We build welded attachments for excavators and sell them through a dealers' catalogue, mostly to small forestry and landscaping contractors. They keep asking for a hydraulic log grapple for 12 to 16 t machines: the rigid kind that locks straight under the hitch, with no rotator. Plan on 120 a year. It has to carry 3,500 kg of logs and pinch with 18 kN at each jaw's tip as the tips meet. It should open at least 1.6 m, yet still hold a single 200 mm log. Closing from wide open should take no more than 3 s. Keep it under 500 kg, and within 1.1 m each way when closed, so it ships on one pallet. People also want somewhere to hang a chain for odd lifts up to 1.5 t.

The hitch is an NTP10 wedge type. It needs a hook whose throat is 44 mm high at the root, from 46 to 90 mm above the coupler face, and opens toward the pin, widening 9° below and 13° above. The pin is 80 mm across, 785 mm from the throat's root and 96 mm below the face. Leave two clear gaps of 61 mm on it for the claws, centred 174 mm either side of the middle. The machine gives one double-acting circuit at 250 bar and 60 L/min, with G1/2 hoses and no electrics.

It lives outdoors in mud and bark, gets greased by hand, and owners will take the hydraulics apart in their own yard. We cut, weld and machine steel. We don't cast or forge, and our brake can't fold a short flange in thick plate.

# The design

**What the load asks of the jaws**

3,500 kg of logs weighs 34.3 kN, so each jaw carries 17.2 kN. With the grapple's own 440 kg or so, the hitch lifts 38.7 kN. I double that for jerks when I size the coupler. The other cases are the pinch of 18 kN at each tip, and a bad one that nobody writes down: full pressure with a log against one jaw only.

There is one hydraulic circuit, so the jaws must move as one. A cylinder for each jaw would let the oil go to whichever jaw is easier to move. One cylinder from the frame to one jaw, with links to the other, keeps them together but has to share its moment. With 238 kN on a 75 mm lever, each jaw gets about 9 kN·m, or 12 kN at a tip 0.74 m from the pivot. That misses the 18 kN.

So I hang the cylinder between the jaws. It pushes both levers at once, and two links only balance the jaws. With the levers upright each jaw gets 238 kN × 0.075 m = 17.8 kN·m, or 24 kN at the tip before pin friction.

**Choosing the bore**

The grip is weakest when shut, because the levers then lie near the line of the cylinder. The effective arm is about 26 mm a jaw. Logs bearing midway between pivots 610 mm apart ask 17.2 kN × 0.305 m = 5.2 kN·m a jaw, which is about 200 kN at the cylinder, and a little more with the jaws' own weight. A 100 mm bore gives 196 kN at 250 bar and falls short. A 125 mm bore closes the 281 mm stroke in 3.4 s at 60 L/min, which is too slow. A 110 mm bore gives 238 kN and 2.7 s. The rod is 60 mm.

**Jaws that pass each other**

Jaws that stop tip to tip would leave a large hole when shut, and a 200 mm log would rattle in it. I let them pass. Across the tines the inner jaw is 436 mm wide and the outer 550 mm, with 32 mm between them on each side. The 609 mm links make the inner jaw lead, so its tines run inside the outer blade. Shut, the tines cross 179 mm below the belly plate.

The outer jaw swings 140° and the inner 133°. That puts the blade edges 1.82 m apart.

Each jaw is a 114.3 × 16 mm cross tube with two 15 mm pivot plates, two 25 mm tines and a 15 mm blade. The tubes do the bracing near the pivots, where they stay clear of the other jaw. Where a tine leaves its pivot plate it is about 115 mm deep. With 12 kN at its tip on a 460 mm arm it sees about 100 MPa. Tines, blades, pivot plates and lugs are 450 HB wear steel. The rest of the structure is S355.

**Short pins, because the links need the middle**

A through pin at each pivot would be simplest. But when shut, the link's centreline passes 25 mm from the pivot axis, and the bar is 60 mm high. The cylinder is in the way too. So each jaw turns on two short 50 mm pins, each held on both sides of a frame boss by a lug and a pivot plate.

The one-jaw case sizes these joints. At full opening the cylinder acts 46 mm from the inner pivot and the links 28 mm. If only the outer jaw meets a log, the links carry 238 × 46 / 28 = 391 kN in compression. The pivots then take 238 + 391 = 629 kN, or 314 kN a pin. On a 50 × 50 mm bush that is about 125 MPa, so all twelve bushes are hardened steel and greased. The eight pins are 42CrMo4, induction hardened and ground. Each has a welded keeper and one M12 bolt.

Each link takes half of the 391 kN, which is 195 kN. As a strut free to tilt at its ends, a 20 mm bar would buckle at about 223 kN, too close to trust. So the bars are 25 mm thick. With yield at 518 kN and Euler's load at 436 kN, each holds 518 × (1 − 518 / (4 × 436)) = 364 kN. Across the machine they overlap the ends of the keepers' bolts by 3.5 mm, but the nearest nut still passes 3 mm beside a link's grease guard, at full opening.

**Frame and coupler**

The frame is two 15 mm side plates under a 20 mm top plate, closed below by a 10 mm belly plate that backs the logs. A side plate is weakest just inboard of a pivot, where it is about 220 mm deep. The 314 kN pulls there along a line 28 mm off its centre: 95 MPa direct and 73 MPa bending, about 170 MPa in all.

The hook, pin and claw gaps follow the hitch. Two M20 bolts in welded blocks take up what the hook's throat strays. The coupler's sloping nose is a separate plate, welded on, since the brake can't fold 20 mm that short.

The lifting hook stands 70 mm out from the side plate, on a bracket of the coupler hook's 40 mm plate. Welded straight to the side plate, it would hang its chain over an outer tine whenever the jaws are shut, and someone would have to reach under open jaws to use it. On the bracket the chain hangs 48 mm outside that tine. The bracket runs from the belly plate's level up to the coupler's backing plate, so the side plate bends only above it. With 1.5 t doubled for jerks, a strip 200 mm wide sees 29,430 × 125 × 158 / 402 / (200 × 15² / 6) = 193 MPa there, before any help from the backing plate.

At 120 a year nearly everything flat is laser cut, and the thick coupler hook and the lifting hook's bracket are plasma cut. Bosses and eyes are turned. Pin bores are finished in line after welding, so distortion doesn't end up in the joints. The lifting hook is a bought forging rated 2 t. Seals, bushes, shims, nipples and fasteners are bought as well.

**The cylinder**

The barrel is 110 × 125 mm tube, skimmed to 124 mm at the gland end: 25 MPa × 110 / (2 × 7) = 196 MPa in the wall there. A screwed ductile iron gland guides the rod. Closing ends when the piston meets the gland, so its thread takes the full 238 kN. Opening ends earlier, when four stop plates on the cross tubes land on the side plates' sloping edges, 3 mm before the piston would bottom.

Both G1/2 ports face the middle of the frame. The base port closes the jaws and the gland port opens them. The grapple leaves with plugs in the ports. The owner's two hoses replace them.

**Putting it together, and taking it apart**

1. Weld each jaw's tube and lugs, and line-bore them while both ends are open. Then add pivot plates, tines and blade in a jig located on those bores, and line-bore the pivots.
2. Nest the jaws and lower the frame over them on the hoist. Lay in the links, and put in the link pins from the middle.
3. Lay in the cylinder. The side plates' eyes cover the ends of its pins, so the frame is drawn 15 to 20 mm away from each in turn while it still hangs.
4. Shim and pin the pivots.

An owner who wants the cylinder out must hang the frame from a hoist and first pull the pivot pins of both jaws. The compact linkage causes that, and it stays open until the buyer answers the question below.

**Check against the brief**

- Payload 3,500 kg: met on force at rest, about 205 kN asked of 238 at the worst place, shut. Jerks can double that to 410 kN, which only trapped oil resists. Holding through them isn't shown until the cylinder, pins and lugs are worked out for the lock valve's relief. The logs should be gripped on the ground first, since pin friction works against closing.
- Tip force 18 kN: 24 kN before friction, and an estimated 19 to 21 kN with it. To be tested.
- Opening 1.6 m: met, about 1.8 m.
- Single 200 mm log: the smallest log held should be about 165 mm. To be tested.
- Closing in 3 s: met, 2.7 s.
- Mass 500 kg: estimated 440 kg. To be weighed.
- Closed size 1.1 m: met, 989 × 972 × 908 mm.
- Chain lifts of 1.5 t: met by the hook's 2 t rating, with the jaws shut, since the chain hangs 48 mm outside the outer tine.
- Hitch: built to the sizes given, with the throat 46 to 90 mm above the face, the pin 785 mm from its root and 96 mm below the face, and claw gaps of 61.9 mm for the 61 asked. I would measure a real hitch before cutting the first hook.
- Circuit and hoses: met, one double-acting circuit, G1/2 ports, no electrics.
- Greasing by hand: met, with ten nipples.
- Mud and bark: not shown. The rod has a wiper, but the pin joints have no seals and rely on fresh grease to push dirt out. Their wear needs a field test.
- Yard service: missed for an owner without a hoist, since all four pivot pins come out before the cylinder's. I ask the buyer: will owners have one? If not, the levers must grow until the cylinder's pins clear the side plates, which means a new linkage.

The weak spots are these:

- Behind the barrel's thread only 4.95 mm of wall is left. The mean pull there is 238 kN / 1,851 mm² = 129 MPa, but I estimate a local peak near 335 MPa each time the piston lands on the gland. That needs a cycle test. Before it, the barrel must get a thicker tube, whose size has to be worked out together with the lock valve's relief below. The barrel slides in between the base lugs' bosses, which are 126 mm apart, so a larger tube also needs another way in or wider eyes.
- The hook pulls on the 20 mm top plate midway between two gussets. As a strip 302 mm wide it sees 42,000 × 385 / 4 / (302 × 20² / 6) = 201 MPa with jerks, before any help from the side plate. The fatigue life of the hook's welds there must be worked out before release.
- The cylinder has no cushion, so the stops take the blow at full opening. That blow has still to be worked out for the stops and their welds; if they can't bear it, the cylinder must get a cushion.
- There is no lock valve. Trapped oil holds the load, and a burst hose would drop it, so safe holding is missed. A pilot-operated check valve must sit right on the base port, where its room is still to be checked, with its own relief and a screw to bleed the cylinder before repairs. The cylinder, its pins and their lugs must be worked out for that relief's setting, above the 250 × 2 × 205 / 238 = 431 bar that jerks can trap behind the valve.

**A grip that one hose can still let go**

The model that follows has neither the thicker barrel nor the lock valve, with the cylinder, pins and lugs worked out for its relief. Both hold up its release, as do the fatigue life of the hook's welds and the blow on the stops, which are still to be worked out. Nor has it an easier way out for the cylinder's pins, which waits for the buyer's answer.

design.py (build123d, millimetres) builds the pieces and their assembly, and ends with product, the parts list, where each made piece names the folder of its shop programs. Its other words: bodies: what moves as one, the first standing still; joins: how the copies of a body hold; joints: a tree, each at 0 in the pose drawn; stops: copies that meet at the end of a range; loops: pins that close a linkage; order: each copy with the way it comes from, and how far; show: about six seconds of the product at work; stands: false if it is held, hung or bolted down; mounted: what a wall, door or bench holds; part_of: the larger machine; digs: goes into the ground; carries: the load of its use; yearly: how many are made in a year; spec: the ratings, loads, sizes and flows of such a product; drives: what moves each axis; tools: tool points with their payload. Part 1 of 2:

FILE: design.py
"""Rigid-mount hydraulic log grapple with an NTP10 wedge coupler."""
import math

from build123d import *


# ---------------------------------------------------------------- linkage
PIVOT_Y, PIVOT_Z = 305, 384  # jaw pivots, each side of the middle
BASE_ARM, ROD_ARM, LINK_ARM = 75, 78, 77  # pivot to base pin, rod pin and link pin
BASE_LEVER, ROD_LEVER = 25, 14  # degrees above the level, leaning outward
LINK_LENGTH = 609  # lets the inner jaw lead, so that its tines pass 16 mm inside the outer blade
STROKE = 281  # opens the blades 1.8 m, and ends with every lever 12 degrees or more short of dead centre
PIN_BORE, PIN_PLAY = 50, 0.1
BOSS_D, BUSH_D, BUSH_L = 86, 60, 50
BUSH_PRESS = 0.07  # s6 in an H7 seat
PLATE = 15  # frame plates, pivot plates, lugs and stops
WELD_GAP = 0.2  # on the diameter, where a round piece is welded into a cut hole
LEAD_IN = 1
EDGE_BREAK = 0.3  # on the outlines of cut plates, before welding; it is milled, tumbled or brushed on, but not drawn

# ---------------------------------------------------------------- stations across the machine, from the middle outward
EYE_HALF = 62  # cylinder base and rod eye
INNER_LUG_X, OUTER_LUG_X = 78, 145
LUG_BOSS_L = 15
SIDE_X = 183  # inner faces of the side plates, and of the stops that meet them
SHIM_D, SHIM_T, SHIM_GAP = 80, 1, 1.5  # each shim is picked from 0.5 to 2.5 thick, to leave 0.5 of play
INNER_JAW_X, OUTER_JAW_X = 218, 235  # inner faces of the pivot plates
LINK_X = (INNER_LUG_X + PLATE + OUTER_LUG_X) / 2
FRAME_BOSS_X = OUTER_LUG_X + PLATE + SHIM_GAP
JAW_BOSS_X = FRAME_BOSS_X + BUSH_L + SHIM_GAP

# ---------------------------------------------------------------- NTP10 coupler: x along it, heights from its face
TOP_Z = PIVOT_Z + 342
TOP_T, TOP_HALF, TOP_FROM, TOP_TO, TOP_CORNER = 20, 220, -500, 250, 18
TONGUE_HALF, TONGUE_TO = 128, 360
NOSE_ANGLE, NOSE_L = 30, 72
HOOK_T, HOOK_BACK, HOOK_R, HOOK_CROWN = 40, -477, 105, 77
HOOK_NOSE_X, HOOK_NOSE_TOP, HOOK_NOSE_LOW = -274, 131, 109
THROAT_X, THROAT_TOP, THROAT_LOW, THROAT_R = -358, 90, 46, 11
HOOK_TOE_X, HOOK_TOE_H = -221, 25
PAD_L, PAD_W, PAD_T, PAD_PITCH = 96, 140, 12, 78
PAD_PLACES = [(-268, -113), (-268, 113), (292, 0)]
PAD_SCREW_D, PAD_SCREW_L, PAD_SCREW_HEAD, PAD_SINK = 12, 25, 26.9, 28
M12_CLEAR = 13.5
BLOCK_X, BLOCK_Y, BLOCK_W, BLOCK_H, BLOCK_R = 56, 101.5, 40, 77, 12
BLOCK_FOOT_L, BLOCK_FOOT_H, BLOCK_FOOT_TOE = 34, 29, 5
ADJUST_D, ADJUST_L, ADJUST_Z, ADJUST_HEAD_X = 20, 70, 48, 104
COUPLER_PIN, COUPLER_PIN_D, COUPLER_PIN_L = (427, -96), 80, 466
EAR_R, EAR_CORNER_X = 62, 423
BACKING_DROP = 20

# ---------------------------------------------------------------- frame: y along the cylinder, heights from the pivots
SIDE_TOP_Y, SIDE_KNEE = 212, (260, 132)
SIDE_EYE, SIDE_EYE_R = (7, 4), 56  # set outward and up from the pivot, for 20 mm of plate where the cylinder pushes the boss
SIDE_HEEL, SIDE_ARCH = (170, -125), -111
ARCH_Y, ARCH_FOOT, ARCH_CROWN, ARCH_R = 185, (166, -151), (68, -64), 90  # heights from the coupler face
ARCH_LIP_HALF, ARCH_LIP_H = 42, 4
GUSSET_TIP, GUSSET_HEEL = (-428, -40), (-255, -152)
BELLY_T, BELLY_CREST, BELLY_HALF, BELLY_SLOPE, BELLY_R = 10, -75, 150, 7, 30
END_ANGLE, END_L, END_PEAK = 40, 115, 45
SCALLOP_FROM, SCALLOP_TO, SCALLOP_FLOOR, SCALLOP_R = 40, 168, 12, 35
LIFT_HOOK_Z, LIFT_HOOK_T, LIFT_HOOK_ROUND, LATCH_PIN = -13, 24, 6, (52, 53)
LIFT_BRACKET_L, LIFT_BRACKET_HALF = 70, 72  # hangs the chain 48 mm outside the outer tine, and leaves 8 mm round the hook's foot for its weld
FRAME_NIPPLE_AT, FRAME_NIPPLE_TILT = 11, 5  # between the base pin's keeper and the side plate, with room for a 15 mm grease coupler
NIPPLE_SEAT_D, NIPPLE_SEAT_R = 12, 42  # spot-faced after welding

# ---------------------------------------------------------------- jaws: u from the pivot toward the blade, v up, as closed
TUBE, TUBE_D, TUBE_WALL = (-31, -138), 114.3, 16
TUBE_PROUD = 8  # it passes through the pivot plates, and is welded to both their faces
CAP_T, CAP_SUNK, VENT_D = 6, 3, 5
WRAP_R, SADDLE_TOE = 68, 8
HORN, HORN_R, SWELL_R = (55, 99), 50, 47  # the base pin goes in past the swell round the pivot
LAP, LAP_R, WAIST = (140, -231), 62, (87, -63)
TINE_T, TINE_PROUD, TINE_NOSE = 25, 5, 24  # it stands this far outside the blade, and its nose blends into it
TINE_ROOT_TOP, TINE_ROOT_LOW = (61, -125, 30), (61, -265, 30)  # corners are (u, v, radius)
# Each jaw: the middle of the blade's edge on its outer face, the blade's slope, and its depth in the middle and at the tines;
# the lowest corners of the tine's back and of its gripping edge
OUTER_SHAPE = {"edge": (800, -37), "angle": 68, "deep": 112, "heel": 150, "back": (359, -481, 399), "hollow": (350, -338, 400), "knees": [(160, -5, 150), (140, 34, 160)]}
INNER_SHAPE = {"edge": (782, -60), "angle": 66, "deep": 124, "heel": 148, "back": (369, -477, 425), "hollow": (335, -321, 400), "knees": [(192, -5, 290), (172, 26, 140)]}
BLADE_T, BLADE_SHOULDER, BLADE_TAPER, BLADE_CORNER = 15, 56, 30, 24
BLADE_FLAT, BLADE_FLARE, BLADE_FLARE_R = 0.5, 80, 80  # the straight edge is half the width
BEVEL_W, BEVEL_ANGLE = 6, 30
LUG_R, LUG_SMALL_R, LUG_PIVOT_R = 52, 45, 56  # the largest where the outer pivot pins pull on the plate's edge
ROD_LUG_CORNER, BASE_LUG_CORNER, LUG_CORNER_R = (-120, -52), (-88, -41), 20
BASE_LUG_HEEL = (43, -87)
STOP_FROM, STOP_TO, STOP_R = 28, 108, 12  # along the frame's edge from the pivot
WEB_T, WEB_U, WEB_TOP, WEB_R = 8, -80, -41, 16
KEEPER_T, KEEPER_L, KEEPER_R, KEEPER_TAIL_R, KEEPER_SQUARE = 8, 75, 26, 16, 13.2
PIVOT_KEEPER, BASE_KEEPER, ROD_KEEPER, LINK_KEEPER = 71, -99, -121, -108  # directions of the keepers' tails
PIN_PROUD, PIN_NOSE, PIN_WELD_PREP = 4, 2.5, 5
KEEPER_BOLT_D, KEEPER_BOLT_L, KEEPER_NECK = 12, 40, 4

# ---------------------------------------------------------------- links
LINK_T, LINK_H, LINK_EYE_R = 25, 60, 51  # thick enough not to buckle when a log meets the outer jaw alone
LINK_BLEND, GUARD_L, GUARD_H, GUARD_NOTCH = 95, 38, 68, 17  # the notch takes a 15 mm grease coupler
NIPPLE_D, NIPPLE_PITCH, NIPPLE_THREAD = 8, 1, 5.5  # DIN 71412 A, M8 x 1
GREASE_HOLE, GREASE_GROOVE_W, GREASE_GROOVE = 4, 5, 1

# ---------------------------------------------------------------- cylinder: z from the base pin toward the rod, y up
BORE, ROD_D, BARREL_D = 110, 60, 125  # standard honed tube 110 x 125
BASE_D, BASE_REAR, BASE_FRONT, BASE_FACE_D, BASE_CHAMFER_L = 135, -45, 45, 113, 18
SPIGOT_L, POCKET_D, FLOOR = 4, 86, 41  # the spigot centres the barrel and backs its seam; the piston's hub enters the pocket
SEAM_DEEP = 6.5  # a 45 degree groove through the barrel's wall, welded full
SEAM_BORE, SEAM_BORE_L = BORE + 0.5, 14  # the bore is eased where that seam shrinks it
BASE_SEAT_Y, BASE_RECESS_D, BASE_RECESS = 65, 18, 9
SKIM_D, SKIM_L, PORT_SEAT_Y, PORT_TURN = 124, 130, 60, 22
PORT_W, PORT_L, BASE_PORT_H, GLAND_PORT_H, PORT_TOP = 30, 30, 42, 34, 15  # a 27 mm hexagon turns clear of the barrel
PORT_D, PORT_PITCH, PORT_CORE, PORT_THREAD, PORT_DEEP = 20.955, 1.814, 19, 16, 21  # G1/2 port to ISO 1179
PLUG_THREAD = 12
OIL_D, OIL_AT, BASE_OIL_Z, BASE_OIL_Y = 9, 9, 19, 37  # oil ways
PISTON_L, PISTON_D, PISTON_HUB_D, PISTON_HUB_L = 42, BORE - 0.6, 84, 8  # a hub stands out on both sides
PISTON_FRONT_D = 97  # the front hub backs the seal groove's wall, and the oil passes round it
PISTON_REST = 3  # off the floor, with the jaws on their stops
PISTON_SEAL_AT, PISTON_SEAL_W, PISTON_SEAL_D = 23.5, 6.3, 94.5  # ISO 7425-1 groove
BAND_AT, BAND_W, BAND_D = 10.5, 10, 107
ROD_THREAD, ROD_PILOT_D, ROD_PILOT_L, FINE_PITCH, RELIEF_W = 42, 45, 13, 2, 4
ROD_RING_AT, ROD_RING_D, ROD_RING_W, ROD_RING_CORD = 2.5, 40.2, 6.8, 3  # for an O-ring between two backup rings
ROD_SEAM_DEEP = 12  # a 45 degree groove at the eye, welded full; the wiper stops 5 mm short of it
GLAND_L, GLAND_FLANGE, GLAND_THREAD, GLAND_THREAD_L, GLAND_BORE = 46, 5, 114, 22, 60.15  # the bore leaves room for the rod's chrome
GLAND_PITCH = 1.5  # the piston seal passes inside the crests
RUN_OUT_AT, RUN_OUT_D, RUN_OUT_R, RUN_OUT_ANGLE = 23, 114.1, 5, 25  # the barrel's thread ends in a rounded trough, whose far flank leads the seals in
GLAND_RING_AT, GLAND_RING_D, GLAND_RING_W, GLAND_RING_CORD = 4.5, 104.4, 6.2, 3.5  # for an O-ring and its backup ring
RING_BACKUP_T = 1.4
ROD_SEAL_AT, ROD_SEAL_W, ROD_SEAL_D, BACKUP_T = 21, 10, 70, 1.5  # the seal maker's groove
WIPER_AT, WIPER_W, WIPER_D, WIPER_LIP_D = 37, 5, 68, 66  # the wiper maker's groove
SPANNER_D, SPANNER_DEEP, SPANNER_PCD, PISTON_PCD = 8, 8, 88, 66
PISTON_LOCK_D, PISTON_LOCK_L, GLAND_LOCK_D, GLAND_LOCK_L, GLAND_LOCK_AT = 8, 25, 5, 5, 10
SLIP = 0.06  # pilots in their bores
ROD_EYE_D, RING_D, RING_BORE, RING_H, RING_SEAT, RING_ANGLE = 85, 30, 19, 15, 39.5, 50

# ---------------------------------------------------------------- ratings
BAR, LITRES_A_MINUTE, PAYLOAD_KG = 250, 60, 3500
CRADLE_Z = 120  # the logs bear on the tines where these cross, under the middle of the frame
TIP_N, TIP_ARM = 18000, 740  # at each blade with the tips touching


# ================================================================ geometry that follows from the sizes
def polar(origin, length, degrees):
    return (origin[0] + length * math.cos(math.radians(degrees)), origin[1] + length * math.sin(math.radians(degrees)))


def bearing(a, b):
    return math.degrees(math.atan2(b[1] - a[1], b[0] - a[0]))


def corner_angle(a, b, opposite):
    """The angle between sides a and b of a triangle."""
    return math.degrees(math.acos((a * a + b * b - opposite * opposite) / (2 * a * b)))


PIVOT = (0, 0)
BASE_PIN = polar(PIVOT, BASE_ARM, 180 - BASE_LEVER)
ROD_PIN = polar(PIVOT, ROD_ARM, 180 - ROD_LEVER)


def linkage(opened):
    """The base pin (y, z) and the angle of the inner jaw's link lever below the level, with the outer jaw opened by so many degrees."""
    base, inner = polar((-PIVOT_Y, PIVOT_Z), BASE_ARM, 180 - BASE_LEVER - opened), (PIVOT_Y, PIVOT_Z)
    return base, bearing(inner, base) % 360 + corner_angle(math.dist(inner, base), LINK_ARM, LINK_LENGTH) - 180


BASE_AT, LINK_LEVER = linkage(0)
LINK_PIN = polar(PIVOT, LINK_ARM, -LINK_LEVER)
LINK_AT = polar((PIVOT_Y, PIVOT_Z), -LINK_ARM, LINK_LEVER)
ROD_AT = polar((PIVOT_Y, PIVOT_Z), ROD_ARM, ROD_LEVER)
EXTENDED = math.dist(BASE_AT, ROD_AT)


def swings():
    """How far the outer and the inner jaw have opened with the rod fully in."""
    low, high = 0, 145
    for _ in range(40):
        outer = (low + high) / 2
        base, lever = linkage(outer)
        rod = polar((PIVOT_Y, PIVOT_Z), ROD_ARM, ROD_LEVER + lever - LINK_LEVER)
        low, high = (outer, high) if math.dist(base, rod) > EXTENDED - STROKE else (low, outer)
    return outer, lever - LINK_LEVER


OUTER_SWING, INNER_SWING = swings()
PISTON_Z = FLOOR + PISTON_REST + STROKE
GLAND_Z = PISTON_Z + PISTON_L
BARREL_L = GLAND_Z + GLAND_L - GLAND_FLANGE - BASE_FRONT
GLAND_OIL_Z = GLAND_Z - (OIL_D + LEAD_IN) / 2
ROD_CENTRE = EXTENDED - PISTON_Z  # from the rod's threaded end to the middle of its eye
PISTON_LOCK_AT = BAND_AT + BAND_W / 2  # on the base side of both the piston seal and the rod's O-ring, so no oil passes them
ROD_SEAM_AT = ROD_CENTRE - ROD_EYE_D / 2 - ROD_SEAM_DEEP
SIDE_OUT = SIDE_X + PLATE
OUTER_TUBE_HALF, INNER_TUBE_HALF = [x + PLATE + TUBE_PROUD for x in (OUTER_JAW_X, INNER_JAW_X)]
PUSH_N = BAR / 10 * math.pi * BORE**2 / 4
PIN_LENGTHS = {
    "outer": OUTER_JAW_X + PLATE - OUTER_LUG_X + PIN_PROUD,
    "inner": INNER_JAW_X + PLATE - OUTER_LUG_X + PIN_PROUD,
    "base": 2 * (OUTER_LUG_X + PLATE) + PIN_PROUD,
    "rod": 2 * (INNER_LUG_X + PLATE) + PIN_PROUD,
    "link": OUTER_LUG_X + PLATE - INNER_LUG_X + PIN_PROUD,
}
PAD_HOLES = [(x, y + side * PAD_PITCH / 2) for x, y in PAD_PLACES for side in (-1, 1)]
PIVOT_BOLT = polar(PIVOT, KEEPER_L, PIVOT_KEEPER)
BASE_BOLT = polar(BASE_PIN, KEEPER_L, BASE_KEEPER)
ROD_BOLT = polar(ROD_PIN, KEEPER_L, ROD_KEEPER)
LINK_BOLT = polar(LINK_PIN, KEEPER_L, LINK_KEEPER)
LOW = (Align.CENTER, Align.CENTER, Align.MIN)
HIGH = (Align.CENTER, Align.CENTER, Align.MAX)


# ================================================================ sketch helpers
def belt(*wheels):
    """A face bounded by straight lines round circles (x, y, r), anticlockwise. No r is a sharp corner, a negative r a hollow one."""
    wheels = [(*w, 0)[:3] for w in wheels]
    runs = []
    for a, b in zip(wheels, wheels[1:] + wheels[:1]):
        way = bearing(a, b) - math.degrees(math.asin((b[2] - a[2]) / math.dist(a[:2], b[:2])))
        runs.append((polar(a, a[2], way - 90), polar(b, b[2], way - 90), way))
    edges = []
    for wheel, before, run in zip(wheels, runs[-1:] + runs, runs):
        if wheel[2]:
            turn = (run[2] - before[2]) % 360 - 360 * (wheel[2] < 0)
            edges.append(Edge.make_three_point_arc(before[1], polar(wheel, wheel[2], before[2] + turn / 2 - 90), run[0]))
        edges.append(Edge.make_line(run[0], run[1]))
    return Face(Wire(edges))


def blend(before, corner, after, radius):
    """The wheel that rounds a corner of an anticlockwise outline."""
    way = bearing(before, corner)
    turn = (bearing(corner, after) - way + 180) % 360 - 180
    radius = math.copysign(radius, turn)
    return (*polar(corner, radius / math.cos(math.radians(turn / 2)), way + turn / 2 + 90), radius)


def outline(*corners):
    """A face through corners (x, y) or (x, y, radius), anticlockwise."""
    return belt(*[blend(corners[k - 1], c, corners[(k + 1) % len(corners)], c[2]) if len(c) > 2 else c for k, c in enumerate(corners)])


def both_sides(*corners):
    """Corners on the right, then their mirror images in the opposite order."""
    return [*corners, *[(-c[0], *c[1:]) for c in reversed(corners) if c[0]]]


def saddle(start, end):
    """Corners of a foot that stands on the cross tube between two angles."""
    toe = TUBE_D / 2 + SADDLE_TOE
    return [polar(TUBE, toe, start), TUBE, polar(TUBE, toe, end)]


def on_blade(shape, down, inward=0):
    """A place in a jaw, from the blade's edge down its outer face and into its thickness."""
    return polar(polar(shape["edge"], -down, shape["angle"]), inward, shape["angle"] + 90)


def cut_plate(face, thickness, bores=(), bolts=(), on_tube=False):
    """A flat plate with its pin bores, keeper bolt holes and the seat for the cross tube."""
    with BuildPart() as plate:
        with BuildSketch():
            add(face)
            if on_tube:
                with Locations(TUBE):
                    Circle((TUBE_D + WELD_GAP) / 2, mode=Mode.SUBTRACT)
        extrude(amount=thickness)
        for place in bores:
            with Locations((*place, thickness), Pos(*place) * Rot(180, 0, 0)):
                CounterSinkHole(PIN_BORE / 2, PIN_BORE / 2 + LEAD_IN / 2, counter_sink_angle=90)
        for place in bolts:
            with Locations(place):
                Hole(M12_CLEAR / 2)
    return plate.part


def turned(*profile):
    """A solid of revolution about z through points (diameter, z)."""
    with BuildPart() as piece:
        with BuildSketch(Plane.XZ):
            with BuildLine():
                Polyline(*[(d / 2, z) for d, z in profile], close=True)
            make_face()
        revolve(axis=Axis.Z)
    return piece.part


def sleeve(outside, bore, length, edge=LEAD_IN / 2):
    """A ring along z from 0, with all four edges broken."""
    with BuildPart() as ring:
        Cylinder(outside / 2, length, align=LOW)
        Hole(bore / 2)
        if edge:
            chamfer(ring.edges().filter_by(GeomType.CIRCLE), edge)
    return ring.part


def radial(radius, z, degrees=90):
    """A plane on a round face, looking outward."""
    out = (*polar(PIVOT, 1, degrees), 0)
    return Plane(origin=(*polar(PIVOT, radius, degrees), z), x_dir=(0, 0, 1), z_dir=out)


def drilled(d, depth, mouth=None, mouth_depth=0, point=118):
    """A drill's room below z = 0, with its point; mouth is a thread or counterbore at the top."""
    tip = -depth - d / 2 / math.tan(math.radians(point / 2))
    top = [(mouth, 2), (mouth, -mouth_depth), (d, -mouth_depth)] if mouth else [(d, 2)]
    return turned((0, 2), *top, (d, -depth), (0, tip))


# ================================================================ coupler
def make_top_plate():
    with BuildPart() as plate:
        with BuildSketch():
            half = [(TOP_FROM, -TOP_HALF, TOP_CORNER), (TOP_TO, -TOP_HALF, 4), (TOP_TO, -TONGUE_HALF), (TONGUE_TO, -TONGUE_HALF)]
            add(outline(*half, *[(c[0], -c[1], *c[2:]) for c in reversed(half)]))
        extrude(amount=TOP_T)
        with Locations(*PAD_HOLES):
            Hole(PAD_SCREW_D / 2)
    return plate.part


def make_nose_plate():
    # The tongue's sloping end is welded on, as the brake can't fold 20 mm this short
    return cut_plate(outline((0, -TONGUE_HALF), (NOSE_L, -TONGUE_HALF), (NOSE_L, TONGUE_HALF), (0, TONGUE_HALF)), TOP_T)


def make_coupler_hook():
    """The NTP10 hook with its wedge throat."""
    toe, lip, low, top = (HOOK_TOE_X, HOOK_TOE_H), (HOOK_NOSE_X, HOOK_NOSE_LOW), (THROAT_X, THROAT_LOW), (THROAT_X, THROAT_TOP)
    face = belt((HOOK_BACK, 0), (HOOK_TOE_X, 0), toe, blend(toe, low, top, THROAT_R), blend(low, top, lip, THROAT_R), lip,
                (HOOK_NOSE_X, HOOK_NOSE_TOP), (HOOK_BACK + HOOK_R, HOOK_CROWN, HOOK_R))
    return cut_plate(face, HOOK_T)


def make_wear_pad():
    with BuildPart() as pad:
        with BuildSketch():
            RectangleRounded(PAD_L, PAD_W, 1)
        extrude(amount=PAD_T)
        with Locations((0, 0, PAD_T)), GridLocations(0, PAD_PITCH, 1, 2):
            CounterSinkHole(M12_CLEAR / 2, PAD_SINK / 2, counter_sink_angle=90)
    return pad.part


def make_bolt_block():
    """Lies on its side: z is the bolt's axis, y the height over the coupler face."""
    with BuildPart() as block:
        with BuildSketch():
            add(outline(*both_sides((BLOCK_W / 2, 0), (BLOCK_W / 2, BLOCK_H, BLOCK_R))))
        extrude(amount=BLOCK_W)
        with Locations((0, ADJUST_Z)):
            Hole(ADJUST_D / 2)
    return block.part


def make_block_foot():
    return cut_plate(outline((0, 0), (0, BLOCK_FOOT_H), (-BLOCK_FOOT_L, BLOCK_FOOT_TOE), (-BLOCK_FOOT_L, 0)), TOP_T)


def make_ear():
    root, low = SIDE_OUT + PLATE, COUPLER_PIN[1] - EAR_R
    with BuildPart() as ear:
        with BuildSketch():
            add(belt((root, low), (*COUPLER_PIN, EAR_R), (EAR_CORNER_X, -TOP_T), (root, -TOP_T)))
        extrude(amount=PLATE)
        with Locations(COUPLER_PIN):
            Hole((COUPLER_PIN_D + WELD_GAP) / 2)
    return ear.part


def make_backing_plate():
    low = COUPLER_PIN[1] - EAR_R
    return cut_plate(outline(*both_sides((TOP_HALF - BACKING_DROP, low - BACKING_DROP), (TOP_HALF, low), (TOP_HALF, -TOP_T))), PLATE)


def make_coupler_pin():
    with BuildPart() as pin:
        Cylinder(COUPLER_PIN_D / 2, COUPLER_PIN_L, align=LOW)
        chamfer(pin.edges().filter_by(GeomType.CIRCLE), LEAD_IN)
    return pin.part


# ================================================================ frame
def make_side_plate():
    top, eye = (SIDE_TOP_Y, TOP_Z - TOP_T - PIVOT_Z), (PIVOT_Y + SIDE_EYE[0], SIDE_EYE[1], SIDE_EYE_R)
    crest, under = (0, SIDE_ARCH), polar(eye, SIDE_EYE_R, -60)
    half = [blend((-SIDE_HEEL[0], SIDE_HEEL[1]), crest, SIDE_HEEL, 300), blend(crest, SIDE_HEEL, under, 40), eye, SIDE_KNEE, top]
    with BuildPart() as plate:
        with BuildSketch():
            add(belt((0, *half[0][1:]), *both_sides(*half[1:])))
        extrude(amount=PLATE)
        with GridLocations(2 * PIVOT_Y, 0, 2, 1):
            Hole((BOSS_D + WELD_GAP) / 2)
    return plate.part


def arch_outline(*crown):
    right = [(*ARCH_CROWN, ARCH_R), (*ARCH_FOOT, 15), (SIDE_X, ARCH_FOOT[1]), (SIDE_X, -TOP_T)]
    return outline(*both_sides(*crown, *right))


def make_rod_end_arch():
    return cut_plate(arch_outline(), PLATE)


def make_base_end_arch():
    with BuildPart() as arch:
        with BuildSketch():
            add(arch_outline())
            low = ARCH_CROWN[1] - ARCH_LIP_H
            add(outline(*both_sides((ARCH_LIP_HALF - 6, low, 6), (ARCH_LIP_HALF + 6, ARCH_CROWN[1] + ARCH_LIP_H))))
        extrude(amount=PLATE)
    return arch.part


def make_gusset():
    return cut_plate(outline((-SIDE_OUT, GUSSET_HEEL[1]), (-SIDE_OUT, -TOP_T), (GUSSET_TIP[0], -TOP_T), (*GUSSET_TIP, 12), (*GUSSET_HEEL, 25)), PLATE)


BELLY_EDGE = polar(PIVOT, BELLY_HALF, -BELLY_SLOPE)


def make_belly_plate():
    """A shallow roof between the side plates, which backs the logs. Its crest is the origin."""
    under = polar(BELLY_EDGE, BELLY_T, -90 - BELLY_SLOPE)
    drop = BELLY_T / math.cos(math.radians(BELLY_SLOPE))
    return cut_plate(outline(*both_sides((0, -drop, BELLY_R), under, BELLY_EDGE, (0, 0, BELLY_R + BELLY_T))), 2 * SIDE_X)


def make_end_plate():
    """Closes the belly toward each pivot; the scallops pass the lugs and links."""
    half = [(SIDE_X, 0), (SIDE_X, END_L), (SCALLOP_TO, END_L), (SCALLOP_TO, SCALLOP_FLOOR, SCALLOP_R),
            (SCALLOP_FROM + END_PEAK - SCALLOP_FLOOR, SCALLOP_FLOOR, SCALLOP_R), (SCALLOP_FROM, END_PEAK, SCALLOP_R)]
    return cut_plate(outline(*both_sides(*half)), BELLY_T)


def make_hook_bracket():
    """Carries the lifting hook out past the outer tine; it reaches from the belly plate's level up to the backing plate."""
    middle, top = PIVOT_Z + LIFT_HOOK_Z - TOP_Z, COUPLER_PIN[1] - EAR_R - BACKING_DROP
    low, high = middle - LIFT_BRACKET_HALF, middle + LIFT_BRACKET_HALF
    return cut_plate(outline((0, low), (LIFT_BRACKET_L, low), (LIFT_BRACKET_L, high), (PLATE, top), (0, top)), HOOK_T)


def make_frame_boss():
    """Bored, and faced at both ends, in the welded frame."""
    with BuildPart() as boss:
        add(sleeve(BOSS_D, BUSH_D, BUSH_L, LEAD_IN))
        with Locations(radial(NIPPLE_SEAT_R, FRAME_NIPPLE_AT)):
            Cylinder(NIPPLE_SEAT_D / 2, BOSS_D / 2, align=LOW, mode=Mode.SUBTRACT)
            Cylinder(NIPPLE_D / 2, BOSS_D / 2, align=HIGH, mode=Mode.SUBTRACT)
    return boss.part


# ================================================================ jaws
def make_pivot_plate():
    """Slides on the cross tube, carries the pivot pin and laps the tine; the horn holds the keeper's bolt."""
    waist = blend((LAP[0] + LAP_R, LAP[1] + LAP_R), WAIST, (HORN[0] + HORN_R, HORN[1]), 120)
    with BuildSketch() as face:
        add(belt((*TUBE, WRAP_R), (*LAP, LAP_R), waist, (*HORN, HORN_R)))
        Circle(SWELL_R)
    return cut_plate(face.face(), PLATE, [PIVOT], [PIVOT_BOLT], on_tube=True)


def tine(shape):
    """Laps the pivot plate at its root; the blade is welded between the tips of a pair."""
    knee, hollow_knee = [(*on_blade(shape, down, inward), radius) for down, inward, radius in shape["knees"]]
    nose = BLADE_SHOULDER + TINE_NOSE
    tip = [on_blade(shape, *at) for at in ((nose, -TINE_PROUD), (BLADE_SHOULDER, 0), (BLADE_SHOULDER, BLADE_T), (nose, BLADE_T + TINE_PROUD))]
    return cut_plate(outline(TINE_ROOT_LOW, shape["back"], knee, *tip, hollow_knee, shape["hollow"], TINE_ROOT_TOP), TINE_T)


def make_outer_tine():
    return tine(OUTER_SHAPE)


def make_inner_tine():
    return tine(INNER_SHAPE)


def blade_edge(half):
    """The corners of a blade's edge, from right to left."""
    return both_sides((half, -BLADE_TAPER, BLADE_CORNER), (round(half * BLADE_FLAT), 0))


def blade_outline(shape, half):
    web = half - TINE_T
    low = [(web - BLADE_FLARE, -shape["deep"], BLADE_FLARE_R), (web - 6, -shape["heel"]), (web, -shape["heel"]), (web, -BLADE_SHOULDER), (half, -BLADE_SHOULDER)]
    return outline(*both_sides(*low, *blade_edge(half)[:2]))


def blade(shape, half):
    """The tip blade: its edge along x at y = 0, the outer face on z = 0, the bevel inside."""
    rise = BEVEL_W * math.tan(math.radians(BEVEL_ANGLE))
    corners = [c[:2] for c in blade_edge(half)]
    with BuildPart() as plate:
        with BuildSketch():
            add(blade_outline(shape, half))
        extrude(amount=BLADE_T)
        for a, b in zip(corners, corners[1:]):
            way = (Vector(b) - Vector(a)).normalized()
            with BuildSketch(Plane(origin=(*a, BLADE_T), x_dir=(-way.Y, way.X, 0), z_dir=way)):
                Polygon((-BEVEL_W, -2 * rise), (BEVEL_W, 0), (-BEVEL_W, 0), align=None)
            extrude(amount=2 * half, both=True, mode=Mode.SUBTRACT)
    return plate.part


OUTER_HALF = OUTER_JAW_X + PLATE + TINE_T


def make_outer_blade():
    return blade(OUTER_SHAPE, OUTER_HALF)


def make_inner_blade():
    return blade(INNER_SHAPE, INNER_JAW_X)


def cross_tube(half):
    with BuildPart() as tube:
        Cylinder(TUBE_D / 2, 2 * half)
        Hole(TUBE_D / 2 - TUBE_WALL)
        chamfer(tube.edges().filter_by(GeomType.CIRCLE), LEAD_IN / 2)
        with Locations(radial(TUBE_D / 2, 0, 0)):
            Cylinder(VENT_D / 2, TUBE_D / 2, align=HIGH, mode=Mode.SUBTRACT)
    return tube.part


def make_outer_tube():
    return cross_tube(OUTER_TUBE_HALF)


def make_inner_tube():
    return cross_tube(INNER_TUBE_HALF)


def make_tube_cap():
    with BuildPart() as cap:
        Cylinder((TUBE_D - WELD_GAP) / 2 - TUBE_WALL, CAP_T, align=LOW)
    return cap.part


def make_base_lug():
    """Beside the cylinder base; its heel takes the cylinder's push into the tube."""
    face = belt(*saddle(175, -30), (*BASE_LUG_HEEL, LUG_CORNER_R), (*BASE_PIN, LUG_R), (*BASE_LUG_CORNER, LUG_R / 2 + 2))
    return cut_plate(face, PLATE, [BASE_PIN], on_tube=True)


def make_outer_pivot_lug():
    """Outside the link; carries the base pin and the inner end of the pivot pin."""
    face = belt(*saddle(175, -10), (*PIVOT, LUG_PIVOT_R), (*BASE_PIN, LUG_SMALL_R), (*BASE_LUG_CORNER, LUG_CORNER_R))
    return cut_plate(face, PLATE, [PIVOT, BASE_PIN], [BASE_BOLT], on_tube=True)


def make_rod_lug():
    """Round the cross tube, beside the rod eye; carries the rod pin and a link pin."""
    face = belt((*TUBE, WRAP_R), (*LINK_PIN, LUG_SMALL_R), (*ROD_PIN, LUG_R), (*ROD_LUG_CORNER, LUG_CORNER_R))
    return cut_plate(face, PLATE, [ROD_PIN, LINK_PIN], [ROD_BOLT, LINK_BOLT], on_tube=True)


def make_inner_pivot_lug():
    """Outside the link; carries a link pin and the inner end of the pivot pin."""
    face = belt(*saddle(165, -25), (*LINK_PIN, LUG_SMALL_R), (*PIVOT, LUG_SMALL_R))
    return cut_plate(face, PLATE, [PIVOT, LINK_PIN], on_tube=True)


def make_lug_boss():
    return sleeve(BOSS_D, PIN_BORE, LUG_BOSS_L)


def make_outer_jaw_boss():
    return sleeve(BOSS_D, PIN_BORE, OUTER_JAW_X - JAW_BOSS_X)


def make_inner_jaw_boss():
    return sleeve(BOSS_D, PIN_BORE, INNER_JAW_X - JAW_BOSS_X)


def stop_plate(swing):
    """Its top lies on the side plate's sloping edge, over the plate's whole thickness, when the jaw is fully open."""
    eye, knee = (-SIDE_EYE[0], SIDE_EYE[1]), (PIVOT_Y - SIDE_KNEE[0], SIDE_KNEE[1])
    square = bearing(eye, knee) + math.degrees(math.acos(SIDE_EYE_R / math.dist(eye, knee)))
    edge, way = Vector(knee).dot(Vector(polar(PIVOT, 1, square))), square + swing
    wheels = [(*polar(polar(PIVOT, edge + STOP_R, way), reach, way - 90), STOP_R) for reach in (STOP_FROM, STOP_TO - STOP_R)]
    return cut_plate(belt(*saddle(170, 60), *wheels), PLATE, on_tube=True)


def make_outer_stop():
    return stop_plate(OUTER_SWING)


def make_inner_stop():
    return stop_plate(INNER_SWING)


WEB_FOOT = TUBE[1] + math.sqrt(((TUBE_D + WELD_GAP) / 2) ** 2 - (WEB_U + WEB_T - TUBE[0]) ** 2)


def make_lug_web():
    """A bent plate that ties the rod lugs together under the rod eye."""
    face = outline((WEB_U, WEB_FOOT), (WEB_U + WEB_T, WEB_FOOT), (WEB_U + WEB_T, WEB_TOP - WEB_T, WEB_R), (0, WEB_TOP - WEB_T),
                   (0, WEB_TOP), (WEB_U, WEB_TOP, WEB_R + WEB_T))
    return cut_plate(face, 2 * INNER_LUG_X)


# ================================================================ links, pins and keepers
LINK_ENDS = (-LINK_LENGTH / 2, LINK_LENGTH / 2)


def make_link_bar():
    """A flat bar on edge; a notched tooth on each eye guards the grease nipple."""
    end = LINK_LENGTH / 2
    with BuildPart() as bar:
        with BuildSketch():
            waist, shoulder = (end - LINK_BLEND, LINK_H / 2), (end - 14, LINK_EYE_R - 4)
            add(outline(*both_sides((waist[0], -waist[1], 60), (shoulder[0], -shoulder[1]), shoulder, (*waist, 60))))
            with GridLocations(LINK_LENGTH, 0, 2, 1):
                RectangleRounded(GUARD_L, GUARD_H, 2, align=(Align.CENTER, Align.MIN))
                Circle(LINK_EYE_R)
                Circle((BOSS_D + WELD_GAP) / 2, mode=Mode.SUBTRACT)
                with Locations((0, LINK_EYE_R)):
                    RectangleRounded(GUARD_NOTCH, GUARD_H, 2, align=(Align.CENTER, Align.MIN), mode=Mode.SUBTRACT)
        extrude(amount=LINK_T)
        for x in LINK_ENDS:
            with Locations(Pos(x, 0) * radial(LINK_EYE_R, LINK_T / 2).location):
                Cylinder(NIPPLE_D / 2, LINK_EYE_R / 2, align=HIGH, mode=Mode.SUBTRACT)
    return bar.part


def make_link_eye():
    with BuildPart() as eye:
        add(sleeve(BOSS_D, BUSH_D, BUSH_L, LEAD_IN))
        with Locations(radial(BOSS_D / 2, BUSH_L / 2)):
            Cylinder(GREASE_HOLE / 2, BOSS_D / 2, align=HIGH, mode=Mode.SUBTRACT)
    return eye.part


def pin(length):
    """Its keeper is welded on at z = 0, in the large chamfer, and the bead is dressed flush."""
    with BuildPart() as shaft:
        Cylinder((PIN_BORE - PIN_PLAY) / 2, length, align=LOW)
        chamfer(shaft.edges().sort_by(Axis.Z)[0], PIN_WELD_PREP)
        chamfer(shaft.edges().sort_by(Axis.Z)[-1], PIN_NOSE)
    return shaft.part


def make_outer_pivot_pin():
    return pin(PIN_LENGTHS["outer"])


def make_inner_pivot_pin():
    return pin(PIN_LENGTHS["inner"])


def make_base_pin():
    return pin(PIN_LENGTHS["base"])


def make_rod_pin():
    return pin(PIN_LENGTHS["rod"])


def make_link_pin():
    return pin(PIN_LENGTHS["link"])


def make_keeper():
    with BuildPart() as keeper:
        with BuildSketch():
            add(belt((0, 0, KEEPER_R), (KEEPER_L, 0, KEEPER_TAIL_R)))
            with Locations((KEEPER_L, 0)):
                RectangleRounded(KEEPER_SQUARE, KEEPER_SQUARE, 0.6, mode=Mode.SUBTRACT)
        extrude(amount=KEEPER_T)
    return keeper.part


# ================================================================ cylinder
SPIGOT_D, SPIGOT_END = SEAM_BORE - WELD_GAP / 2, BASE_FRONT + SPIGOT_L
SPIGOT = [(SPIGOT_D - LEAD_IN, SPIGOT_END), (SPIGOT_D, SPIGOT_END - LEAD_IN / 2), (SPIGOT_D, BASE_FRONT), (BASE_D, BASE_FRONT)]


def make_cylinder_base():
    """Its front face is one wall of the barrel's seam; at the flats it ends 0.5 mm under the barrel's outside."""
    with BuildPart() as base:
        add(turned((0, BASE_REAR + BASE_RECESS), (BASE_RECESS_D, BASE_REAR + BASE_RECESS), (BASE_RECESS_D, BASE_REAR), (BASE_FACE_D, BASE_REAR),
                   (BASE_D, BASE_REAR + BASE_CHAMFER_L), *SPIGOT[::-1], (POCKET_D, SPIGOT_END), (POCKET_D, FLOOR), (0, FLOOR)))
        for side in (1, -1):
            split(bisect_by=Plane(origin=(side * EYE_HALF, 0, 0), z_dir=(-side, 0, 0)))
        split(bisect_by=Plane(origin=(0, BASE_SEAT_Y, 0), z_dir=(0, -1, 0)))
        with Locations(Plane.YZ.offset(EYE_HALF), Plane.ZY.offset(EYE_HALF)):
            CounterSinkHole(BUSH_D / 2, BUSH_D / 2 + LEAD_IN, counter_sink_angle=90)
        with Locations((0, 0, BASE_REAR)):
            Cylinder(NIPPLE_D / 2, -BASE_REAR, align=LOW, mode=Mode.SUBTRACT)
        down, back = drilled(OIL_D, BASE_SEAT_Y - BASE_OIL_Y + OIL_D / 2), drilled(OIL_D, FLOOR - BASE_OIL_Z)
        add(radial(BASE_SEAT_Y, BASE_OIL_Z) * down, mode=Mode.SUBTRACT)
        add(Pos(0, BASE_OIL_Y, FLOOR) * back, mode=Mode.SUBTRACT)
    return base.part


RUN_OUT_Z = BARREL_L - RUN_OUT_AT
RUN_OUT_CENTRE = (RUN_OUT_D / 2 - RUN_OUT_R, RUN_OUT_Z)
BARREL_BORE = [(GLAND_THREAD, BARREL_L), (GLAND_THREAD, RUN_OUT_Z), (BORE, RUN_OUT_Z), (BORE, SEAM_BORE_L + 2), (SEAM_BORE, SEAM_BORE_L), (SEAM_BORE, 0)]
SEAM_BEVEL = [(BARREL_D - 2 * SEAM_DEEP, 0), (BARREL_D, SEAM_DEEP)]


def run_out_flank(d, way):
    """The z at which a flank of the thread's run-out has this diameter; way is 1 toward the mouth and -1 toward the base."""
    radius, z = polar(RUN_OUT_CENTRE, RUN_OUT_R, way * RUN_OUT_ANGLE)
    return z + way * (radius - d / 2) / math.tan(math.radians(RUN_OUT_ANGLE))


def make_barrel():
    """Skimmed at the gland end; threaded and honed once its port block is welded on. z from the seam with the base."""
    with BuildPart() as barrel:
        add(turned(*SEAM_BEVEL, (BARREL_D, BARREL_L - SKIM_L), (SKIM_D, BARREL_L - SKIM_L), (SKIM_D, BARREL_L), *BARREL_BORE))
        with BuildSketch(Plane.XZ):
            add(belt((BORE / 2, run_out_flank(BORE, -1)), (*RUN_OUT_CENTRE, RUN_OUT_R), (BORE / 2, run_out_flank(BORE, 1))))
        revolve(axis=Axis.Z, mode=Mode.SUBTRACT)
        with Locations((0, PORT_SEAT_Y, GLAND_OIL_Z - BASE_FRONT + OIL_AT - PORT_L / 2)):
            Box(BARREL_D, BARREL_D, PORT_L + 2 * LEAD_IN, align=(Align.CENTER, Align.MIN, Align.CENTER), mode=Mode.SUBTRACT)
        with Locations(radial(BARREL_D / 2, GLAND_OIL_Z - BASE_FRONT)):
            Cylinder(OIL_D / 2, BARREL_D / 2, align=HIGH, mode=Mode.SUBTRACT)
        with Locations(radial(BARREL_D / 2, BARREL_L - GLAND_LOCK_AT, -90)):
            Cylinder(GLAND_LOCK_D / 2, BARREL_D / 2, align=HIGH, mode=Mode.SUBTRACT)
    return barrel.part


def port_block(height):
    """Stands on y = 0 over its oil way at z = 0; the G1/2 port looks along +z."""
    with BuildPart() as block:
        with Locations((0, 0, -OIL_AT)):
            Box(PORT_W, height, PORT_L, align=(Align.CENTER, Align.MIN, Align.MIN))
        port = turned((0, 0), (PORT_D, 0), (PORT_D, -PORT_THREAD), (PORT_CORE, -PORT_THREAD), (PORT_CORE, -PORT_DEEP), (0, -PORT_DEEP))
        add(Pos(0, height - PORT_TOP, PORT_L - OIL_AT) * port, mode=Mode.SUBTRACT)
        add(radial(0, 0, -90) * drilled(OIL_D, height - PORT_TOP), mode=Mode.SUBTRACT)
    return block.part


def make_base_port():
    return port_block(BASE_PORT_H)


def make_gland_port():
    return port_block(GLAND_PORT_H)


def groove(d, bottom, at, width):
    return [(d, at), (bottom, at), (bottom, at + width), (d, at + width)]


ROD_THREAD_L = PISTON_L - ROD_PILOT_L - RELIEF_W
ROD_RELIEF_D = ROD_THREAD - 3
ROD_NECK_D = ROD_D - 2 * ROD_SEAM_DEEP


def make_rod():
    """z from the threaded end; the other end is bevelled for its seam and coped to the eye."""
    pilot, d = PISTON_L - ROD_PILOT_L, ROD_PILOT_D - SLIP
    with BuildPart() as rod:
        add(turned((0, 0), (ROD_THREAD - 3, 0), (ROD_THREAD, 1.5), (ROD_THREAD, ROD_THREAD_L), (ROD_RELIEF_D, ROD_THREAD_L), (ROD_RELIEF_D, pilot),
                   (d - 1, pilot), (d, pilot + 0.5), *groove(d, ROD_RING_D, pilot + ROD_RING_AT, ROD_RING_W), (d, PISTON_L),
                   (ROD_D - 2, PISTON_L), (ROD_D, PISTON_L + 3), (ROD_D, ROD_SEAM_AT), (ROD_NECK_D, ROD_SEAM_AT + ROD_SEAM_DEEP),
                   (ROD_NECK_D, ROD_CENTRE), (0, ROD_CENTRE)))
        with Locations(Plane(origin=(0, 0, ROD_CENTRE), z_dir=(1, 0, 0))):
            Hole(ROD_EYE_D / 2)
    return rod.part


def make_rod_eye():
    """A cross tube along z, with a seat for the nipple guard on +y."""
    with BuildPart() as eye:
        add(sleeve(ROD_EYE_D, BUSH_D, 2 * EYE_HALF, LEAD_IN))
        with Locations(radial(RING_SEAT, EYE_HALF)):
            Cylinder((RING_D + WELD_GAP) / 2, RING_H, align=LOW, mode=Mode.SUBTRACT)
            Cylinder(NIPPLE_D / 2, RING_SEAT, align=HIGH, mode=Mode.SUBTRACT)
    return eye.part


def make_nipple_guard():
    return sleeve(RING_D, RING_BORE, RING_H)


PISTON_REAR = [(PISTON_HUB_D - 2, 0), (PISTON_HUB_D, 1), (PISTON_HUB_D, PISTON_HUB_L), (PISTON_D - 2, PISTON_HUB_L), (PISTON_D, PISTON_HUB_L + 1)]


def make_piston():
    nose, pilot = PISTON_L - PISTON_HUB_L, PISTON_L - ROD_PILOT_L - LEAD_IN
    with BuildPart() as piston:
        add(turned((ROD_THREAD, 0), *PISTON_REAR, *groove(PISTON_D, BAND_D, BAND_AT, BAND_W),
                   *groove(PISTON_D, PISTON_SEAL_D, PISTON_SEAL_AT, PISTON_SEAL_W), (PISTON_D, nose), (PISTON_FRONT_D, nose), (PISTON_FRONT_D, PISTON_L),
                   (ROD_PILOT_D + 1, PISTON_L), (ROD_PILOT_D, PISTON_L - 1.5), (ROD_PILOT_D, pilot), (ROD_THREAD, pilot)))
        with Locations(radial(PISTON_D / 2, PISTON_LOCK_AT)):
            Cylinder(PISTON_LOCK_D / 2, PISTON_D / 2, align=HIGH, mode=Mode.SUBTRACT)
        for side in (-1, 1):
            add(Pos(side * PISTON_PCD / 2, 0) * Rot(180, 0, 0) * drilled(SPANNER_D, SPANNER_DEEP), mode=Mode.SUBTRACT)
    return piston.part


GLAND_SHOULDER = GLAND_L - GLAND_FLANGE
GLAND_PILOT_L = GLAND_SHOULDER - GLAND_THREAD_L


def make_gland():
    """z from its inner face. Its iron bore guides the rod."""
    d, relief = BORE - SLIP, GLAND_SHOULDER - RELIEF_W
    with BuildPart() as gland:
        add(turned((d - 2, 0), (d, 2), *groove(d, GLAND_RING_D, GLAND_RING_AT, GLAND_RING_W), (d, GLAND_PILOT_L),
                   (GLAND_THREAD, GLAND_PILOT_L + 1.5), *groove(GLAND_THREAD, GLAND_THREAD - 3, relief, RELIEF_W)[:3], (SKIM_D, GLAND_SHOULDER),
                   (SKIM_D, GLAND_L - 1), (SKIM_D - 2, GLAND_L), (WIPER_LIP_D, GLAND_L), *groove(WIPER_LIP_D, WIPER_D, WIPER_AT, WIPER_W)[:0:-1],
                   (GLAND_BORE, WIPER_AT), *groove(GLAND_BORE, ROD_SEAL_D, ROD_SEAL_AT, ROD_SEAL_W)[::-1], (GLAND_BORE, 1), (GLAND_BORE + 2, 0)))
        for side in (-1, 1):
            add(Pos(0, side * SPANNER_PCD / 2, GLAND_L) * drilled(SPANNER_D, SPANNER_DEEP), mode=Mode.SUBTRACT)
    return gland.part


# ================================================================ bought parts, to their catalogue sizes
def hexagon(flats, low, high):
    """A hexagon with both ends chamfered, between two heights."""
    corners = flats / math.cos(math.radians(30))
    edge = (corners - flats) / 2 * math.tan(math.radians(30))
    with BuildPart() as head:
        with BuildSketch(Plane.XY.offset(low)):
            RegularPolygon(flats / 2, 6, major_radius=False)
        extrude(amount=high - low)
        add(turned((0, low), (flats - 0.2, low), (corners + 0.2, low + edge), (corners + 0.2, high - edge), (flats - 0.2, high), (0, high)), mode=Mode.INTERSECT)
    return head.part


def make_adjusting_bolt():
    with BuildPart() as bolt:
        add(hexagon(30, 0, 12.5))
        add(turned((0, 0), (ADJUST_D, 0), (ADJUST_D, 0.6 - ADJUST_L), (ADJUST_D - 1.2, -ADJUST_L), (0, -ADJUST_L)))
    return bolt.part


def socket_screw(shape, flats, deep):
    with BuildPart() as screw:
        add(shape)
        with BuildSketch():
            RegularPolygon(flats / 2, 6, major_radius=False)
        extrude(amount=-deep, mode=Mode.SUBTRACT)
    return screw.part


def make_pad_screw():
    cone = (PAD_SCREW_HEAD - PAD_SCREW_D) / 2
    return socket_screw(turned((0, 0), (PAD_SCREW_HEAD, 0), (PAD_SCREW_D, -cone), (PAD_SCREW_D, 1.2 - PAD_SCREW_L), (PAD_SCREW_D - 2.4, -PAD_SCREW_L), (0, -PAD_SCREW_L)), 8, 5)


def set_screw(d, length):
    return socket_screw(turned((0, 0), (d, 0), (d, 0.6 - length), (d - 1.2, -length), (0, -length)), d / 2, d / 2)

def make_keeper_bolt():
    """A DIN 603 head on a short square neck, which ends inside the keeper."""
    with BuildPart() as bolt:
        with BuildSketch(Plane.XZ):
            with BuildLine():
                Polyline((15, 1), (15, 0), (KEEPER_BOLT_D / 2, 0), (KEEPER_BOLT_D / 2, 1 - KEEPER_BOLT_L), (KEEPER_BOLT_D / 2 - 1, -KEEPER_BOLT_L), (0, -KEEPER_BOLT_L), (0, 6.5))
                TangentArc((0, 6.5), (15, 1), tangent=(1, 0))
            make_face()
        revolve(axis=Axis.Z)
        Box(12.4, 12.4, KEEPER_NECK, align=HIGH)
    return bolt.part


def make_lock_nut():
    with BuildPart() as nut:
        add(hexagon(18, 0, 10.8))
        add(turned((0, 10.8), (16.9, 10.8), (16.9, 13), (14.4, 14.4), (0, 14.4)))
        Hole(KEEPER_BOLT_D / 2)
    return nut.part


def make_shim():
    return sleeve(SHIM_D, PIN_BORE + 0.5, SHIM_T, 0)


def bush(hole_at=None):
    """Hardened steel. Where it has a grease hole, a groove outside leads to it; inside, a channel feeds a groove near each end."""
    with BuildPart() as ring:
        add(sleeve(BUSH_D + BUSH_PRESS, PIN_BORE, BUSH_L))
        if hole_at:
            add(turned(*groove(BOSS_D, BUSH_D - 2 * GREASE_GROOVE, hole_at - GREASE_GROOVE_W / 2, GREASE_GROOVE_W)), mode=Mode.SUBTRACT)
            with Locations((0, 0, FRAME_NIPPLE_AT), (0, 0, BUSH_L - FRAME_NIPPLE_AT)):
                Cylinder(PIN_BORE / 2 + GREASE_GROOVE, GREASE_GROOVE_W, mode=Mode.SUBTRACT)
            with Locations((0, PIN_BORE / 2 - 2 * GREASE_GROOVE, BUSH_L / 2)):
                Cylinder(GREASE_GROOVE_W / 2, BUSH_L - 2 * FRAME_NIPPLE_AT, mode=Mode.SUBTRACT)
            with Locations(radial(BUSH_D, hole_at)):
                Cylinder(GREASE_HOLE / 2, BUSH_D, align=HIGH, mode=Mode.SUBTRACT)
    return ring.part


def make_grease_nipple():
    with BuildPart() as nipple:
        add(hexagon(9, 0, 3))
        add(turned((0, -NIPPLE_THREAD), (NIPPLE_D, -NIPPLE_THREAD), (NIPPLE_D, 0), (5.8, 3), (4.6, 5.2), (6.5, 6.6), (6.5, 7.6), (4, 9.5), (0, 9.5)))
        Hole(1)
    return nipple.part


def o_ring(bore, cord):
    with BuildPart() as ring:
        Torus((bore + cord) / 2, cord / 2)
    return ring.part


def make_piston_seal():
    """Drawn free: the bore squeezes it."""
    return turned((PISTON_SEAL_D, 0), (BORE - 1, 0), (BORE + 2, 2), (BORE + 2, 3.6), (BORE - 1, 5.6), (PISTON_SEAL_D, 5.6))


def make_wear_band():
    with BuildPart() as band:
        add(sleeve(BORE - SLIP, BAND_D, BAND_W - 0.3, 0))
        Box(3, BORE, 2 * BAND_W, align=(Align.CENTER, Align.MAX, Align.CENTER), mode=Mode.SUBTRACT)
    return band.part


def make_rod_seal():
    """A U-cup, drawn free: its lips press on rod and groove."""
    return turned((ROD_D - 1.2, 1), (ROD_D + 1, 0), (ROD_D + 4, 0), (ROD_D + 5, 3), (ROD_SEAL_D - 4, 0), (ROD_SEAL_D, 0), (ROD_SEAL_D + 0.6, 1), (ROD_SEAL_D, 8), (ROD_D, 8))


def backup_ring(outside, bore, thickness):
    """Scarf cut, so that its ends overlap."""
    with BuildPart() as ring:
        add(sleeve(outside, bore, thickness, 0))
        with Locations(Pos(0, 0, thickness / 2) * Rot(0, 60, 0)):
            Box(0.3, outside, 6 * thickness, align=(Align.CENTER, Align.MAX, Align.CENTER), mode=Mode.SUBTRACT)
    return ring.part


def make_wiper():
    return turned((ROD_D + 2, 0), (WIPER_D + 0.4, 0), (WIPER_D + 0.4, 4.6), (WIPER_LIP_D - 0.4, 4.6), (WIPER_LIP_D - 0.4, 7), (ROD_D + 1, 9), (ROD_D - 0.8, 9))


def make_port_plug():
    with BuildPart() as plug:
        add(turned((0, -PLUG_THREAD), (PORT_D, -PLUG_THREAD), (PORT_D, 0), (26, 0), (26, 3), (0, 3)))
        with BuildSketch(Plane.XY.offset(3)):
            RegularPolygon(8.5, 6, major_radius=False)
        extrude(amount=12)
    return plug.part


def make_lifting_hook():
    """Forged; x outward from its bracket, y up."""
    with BuildPart() as hook:
        with BuildSketch():
            add(outline((0, -64), (103, -62, 52), (103, 14, 30), (81, 28, 7), (85, -34, 28), (26, -34, 26), (22, 42, 14), (62, 44, 8), (62, 64, 8), (0, 64)))
        extrude(amount=LIFT_HOOK_T / 2, both=True)
        fillet([edge for flank in hook.faces().filter_by(Plane.XY) for edge in flank.edges() if edge.center().X > 0], LIFT_HOOK_ROUND)
        with BuildSketch():
            add(belt((*LATCH_PIN, 8), (82, 10, 4)))
        extrude(amount=LIFT_HOOK_T / 2 + 2, both=True)
        with Locations(LATCH_PIN):
            Cylinder(3, LIFT_HOOK_T + 6)
    return hook.part


# ================================================================ places
def across(x, y=0, z=PIVOT_Z):
    """For plates that stand across the pivots: their x along y, thickness toward +x."""
    return Plane(origin=(x, y, z), x_dir=(0, 1, 0), z_dir=(1, 0, 0)).location


def along(y, x=0):
    """For plates that stand along the coupler, measured from its face; thickness toward -y."""
    return Plane(origin=(x, y, TOP_Z), x_dir=(1, 0, 0), z_dir=(0, -1, 0)).location


def pair(start, length):
    """Where two pieces begin that lie between start and start + length each side of the middle."""
    return (-start - length, start)


def facing(frame, place, station, way, turn=0):
    """At a place in a jaw or the frame, with z along the pivots toward way, and x turned to an angle."""
    return frame * Pos(*place, station) * Rot(0, 0, turn) * Rot(0 if way > 0 else 180, 0, 0)


FRAME = across(0)
OUTER = across(0, -PIVOT_Y)
INNER = Rot(0, 0, 180) * OUTER
JAWS = (OUTER, INNER)
LINK = across(0, *[(a + b) / 2 for a, b in zip(BASE_AT, LINK_AT)]) * Rot(0, 0, bearing(BASE_AT, LINK_AT))
STROKE_WAY = Vector(0, ROD_AT[0] - BASE_AT[0], ROD_AT[1] - BASE_AT[1]).normalized()
CYLINDER = Plane(origin=(0, *BASE_AT), x_dir=(-1, 0, 0), z_dir=STROKE_WAY).location
BARREL = CYLINDER * Rot(0, 0, PORT_TURN)
PISTON = CYLINDER * Pos(0, 0, PISTON_Z)
GLAND = CYLINDER * Pos(0, 0, GLAND_Z)
ROD_EYE = across(-EYE_HALF, *ROD_AT) * Rot(0, 0, RING_ANGLE - 90)
BASE_PORT = CYLINDER * Pos(0, BASE_SEAT_Y, BASE_OIL_Z)
GLAND_PORT = BARREL * Pos(0, PORT_SEAT_Y, GLAND_OIL_Z) * Rot(0, 180, 0)
BASE_MOUTH = BASE_PORT * Pos(0, BASE_PORT_H - PORT_TOP, PORT_L - OIL_AT)
GLAND_MOUTH = GLAND_PORT * Pos(0, GLAND_PORT_H - PORT_TOP, PORT_L - OIL_AT)
OUTER_BLADE, INNER_BLADE = [jaw * Plane(origin=(*shape["edge"], 0), x_dir=(0, 0, 1), z_dir=(*polar(PIVOT, 1, shape["angle"] + 90), 0)).location
                            for jaw, shape in zip(JAWS, (OUTER_SHAPE, INNER_SHAPE))]
NOSE = Pos(TONGUE_TO, 0, TOP_Z - TOP_T) * Rot(0, NOSE_ANGLE, 0)
END_PLATE = Plane(origin=(0, BELLY_EDGE[0], PIVOT_Z + BELLY_CREST + BELLY_EDGE[1]), x_dir=(1, 0, 0), z_dir=(0, *polar(PIVOT, 1, 90 + END_ANGLE))).location * Pos(0, 0, -BELLY_T / 2)
SIDES = (-1, 1)
FRAME_BOSSES = [facing(FRAME, (end * PIVOT_Y, 0), side * FRAME_BOSS_X, side, -end * FRAME_NIPPLE_TILT + 180 * (side < 0)) for end in SIDES for side in SIDES]
LINK_EYES = [LINK * Pos(x, 0, side * LINK_X - BUSH_L / 2) for side in SIDES for x in LINK_ENDS]
CAPS = [facing(jaw, TUBE, side * (half - CAP_SUNK - CAP_T), side) for jaw, half in zip(JAWS, (OUTER_TUBE_HALF, INNER_TUBE_HALF)) for side in SIDES]
ROD_RING = PISTON * Pos(0, 0, PISTON_L - ROD_PILOT_L + ROD_RING_AT)
GLAND_BACKUP_AT = GLAND_RING_AT + GLAND_RING_W - RING_BACKUP_T
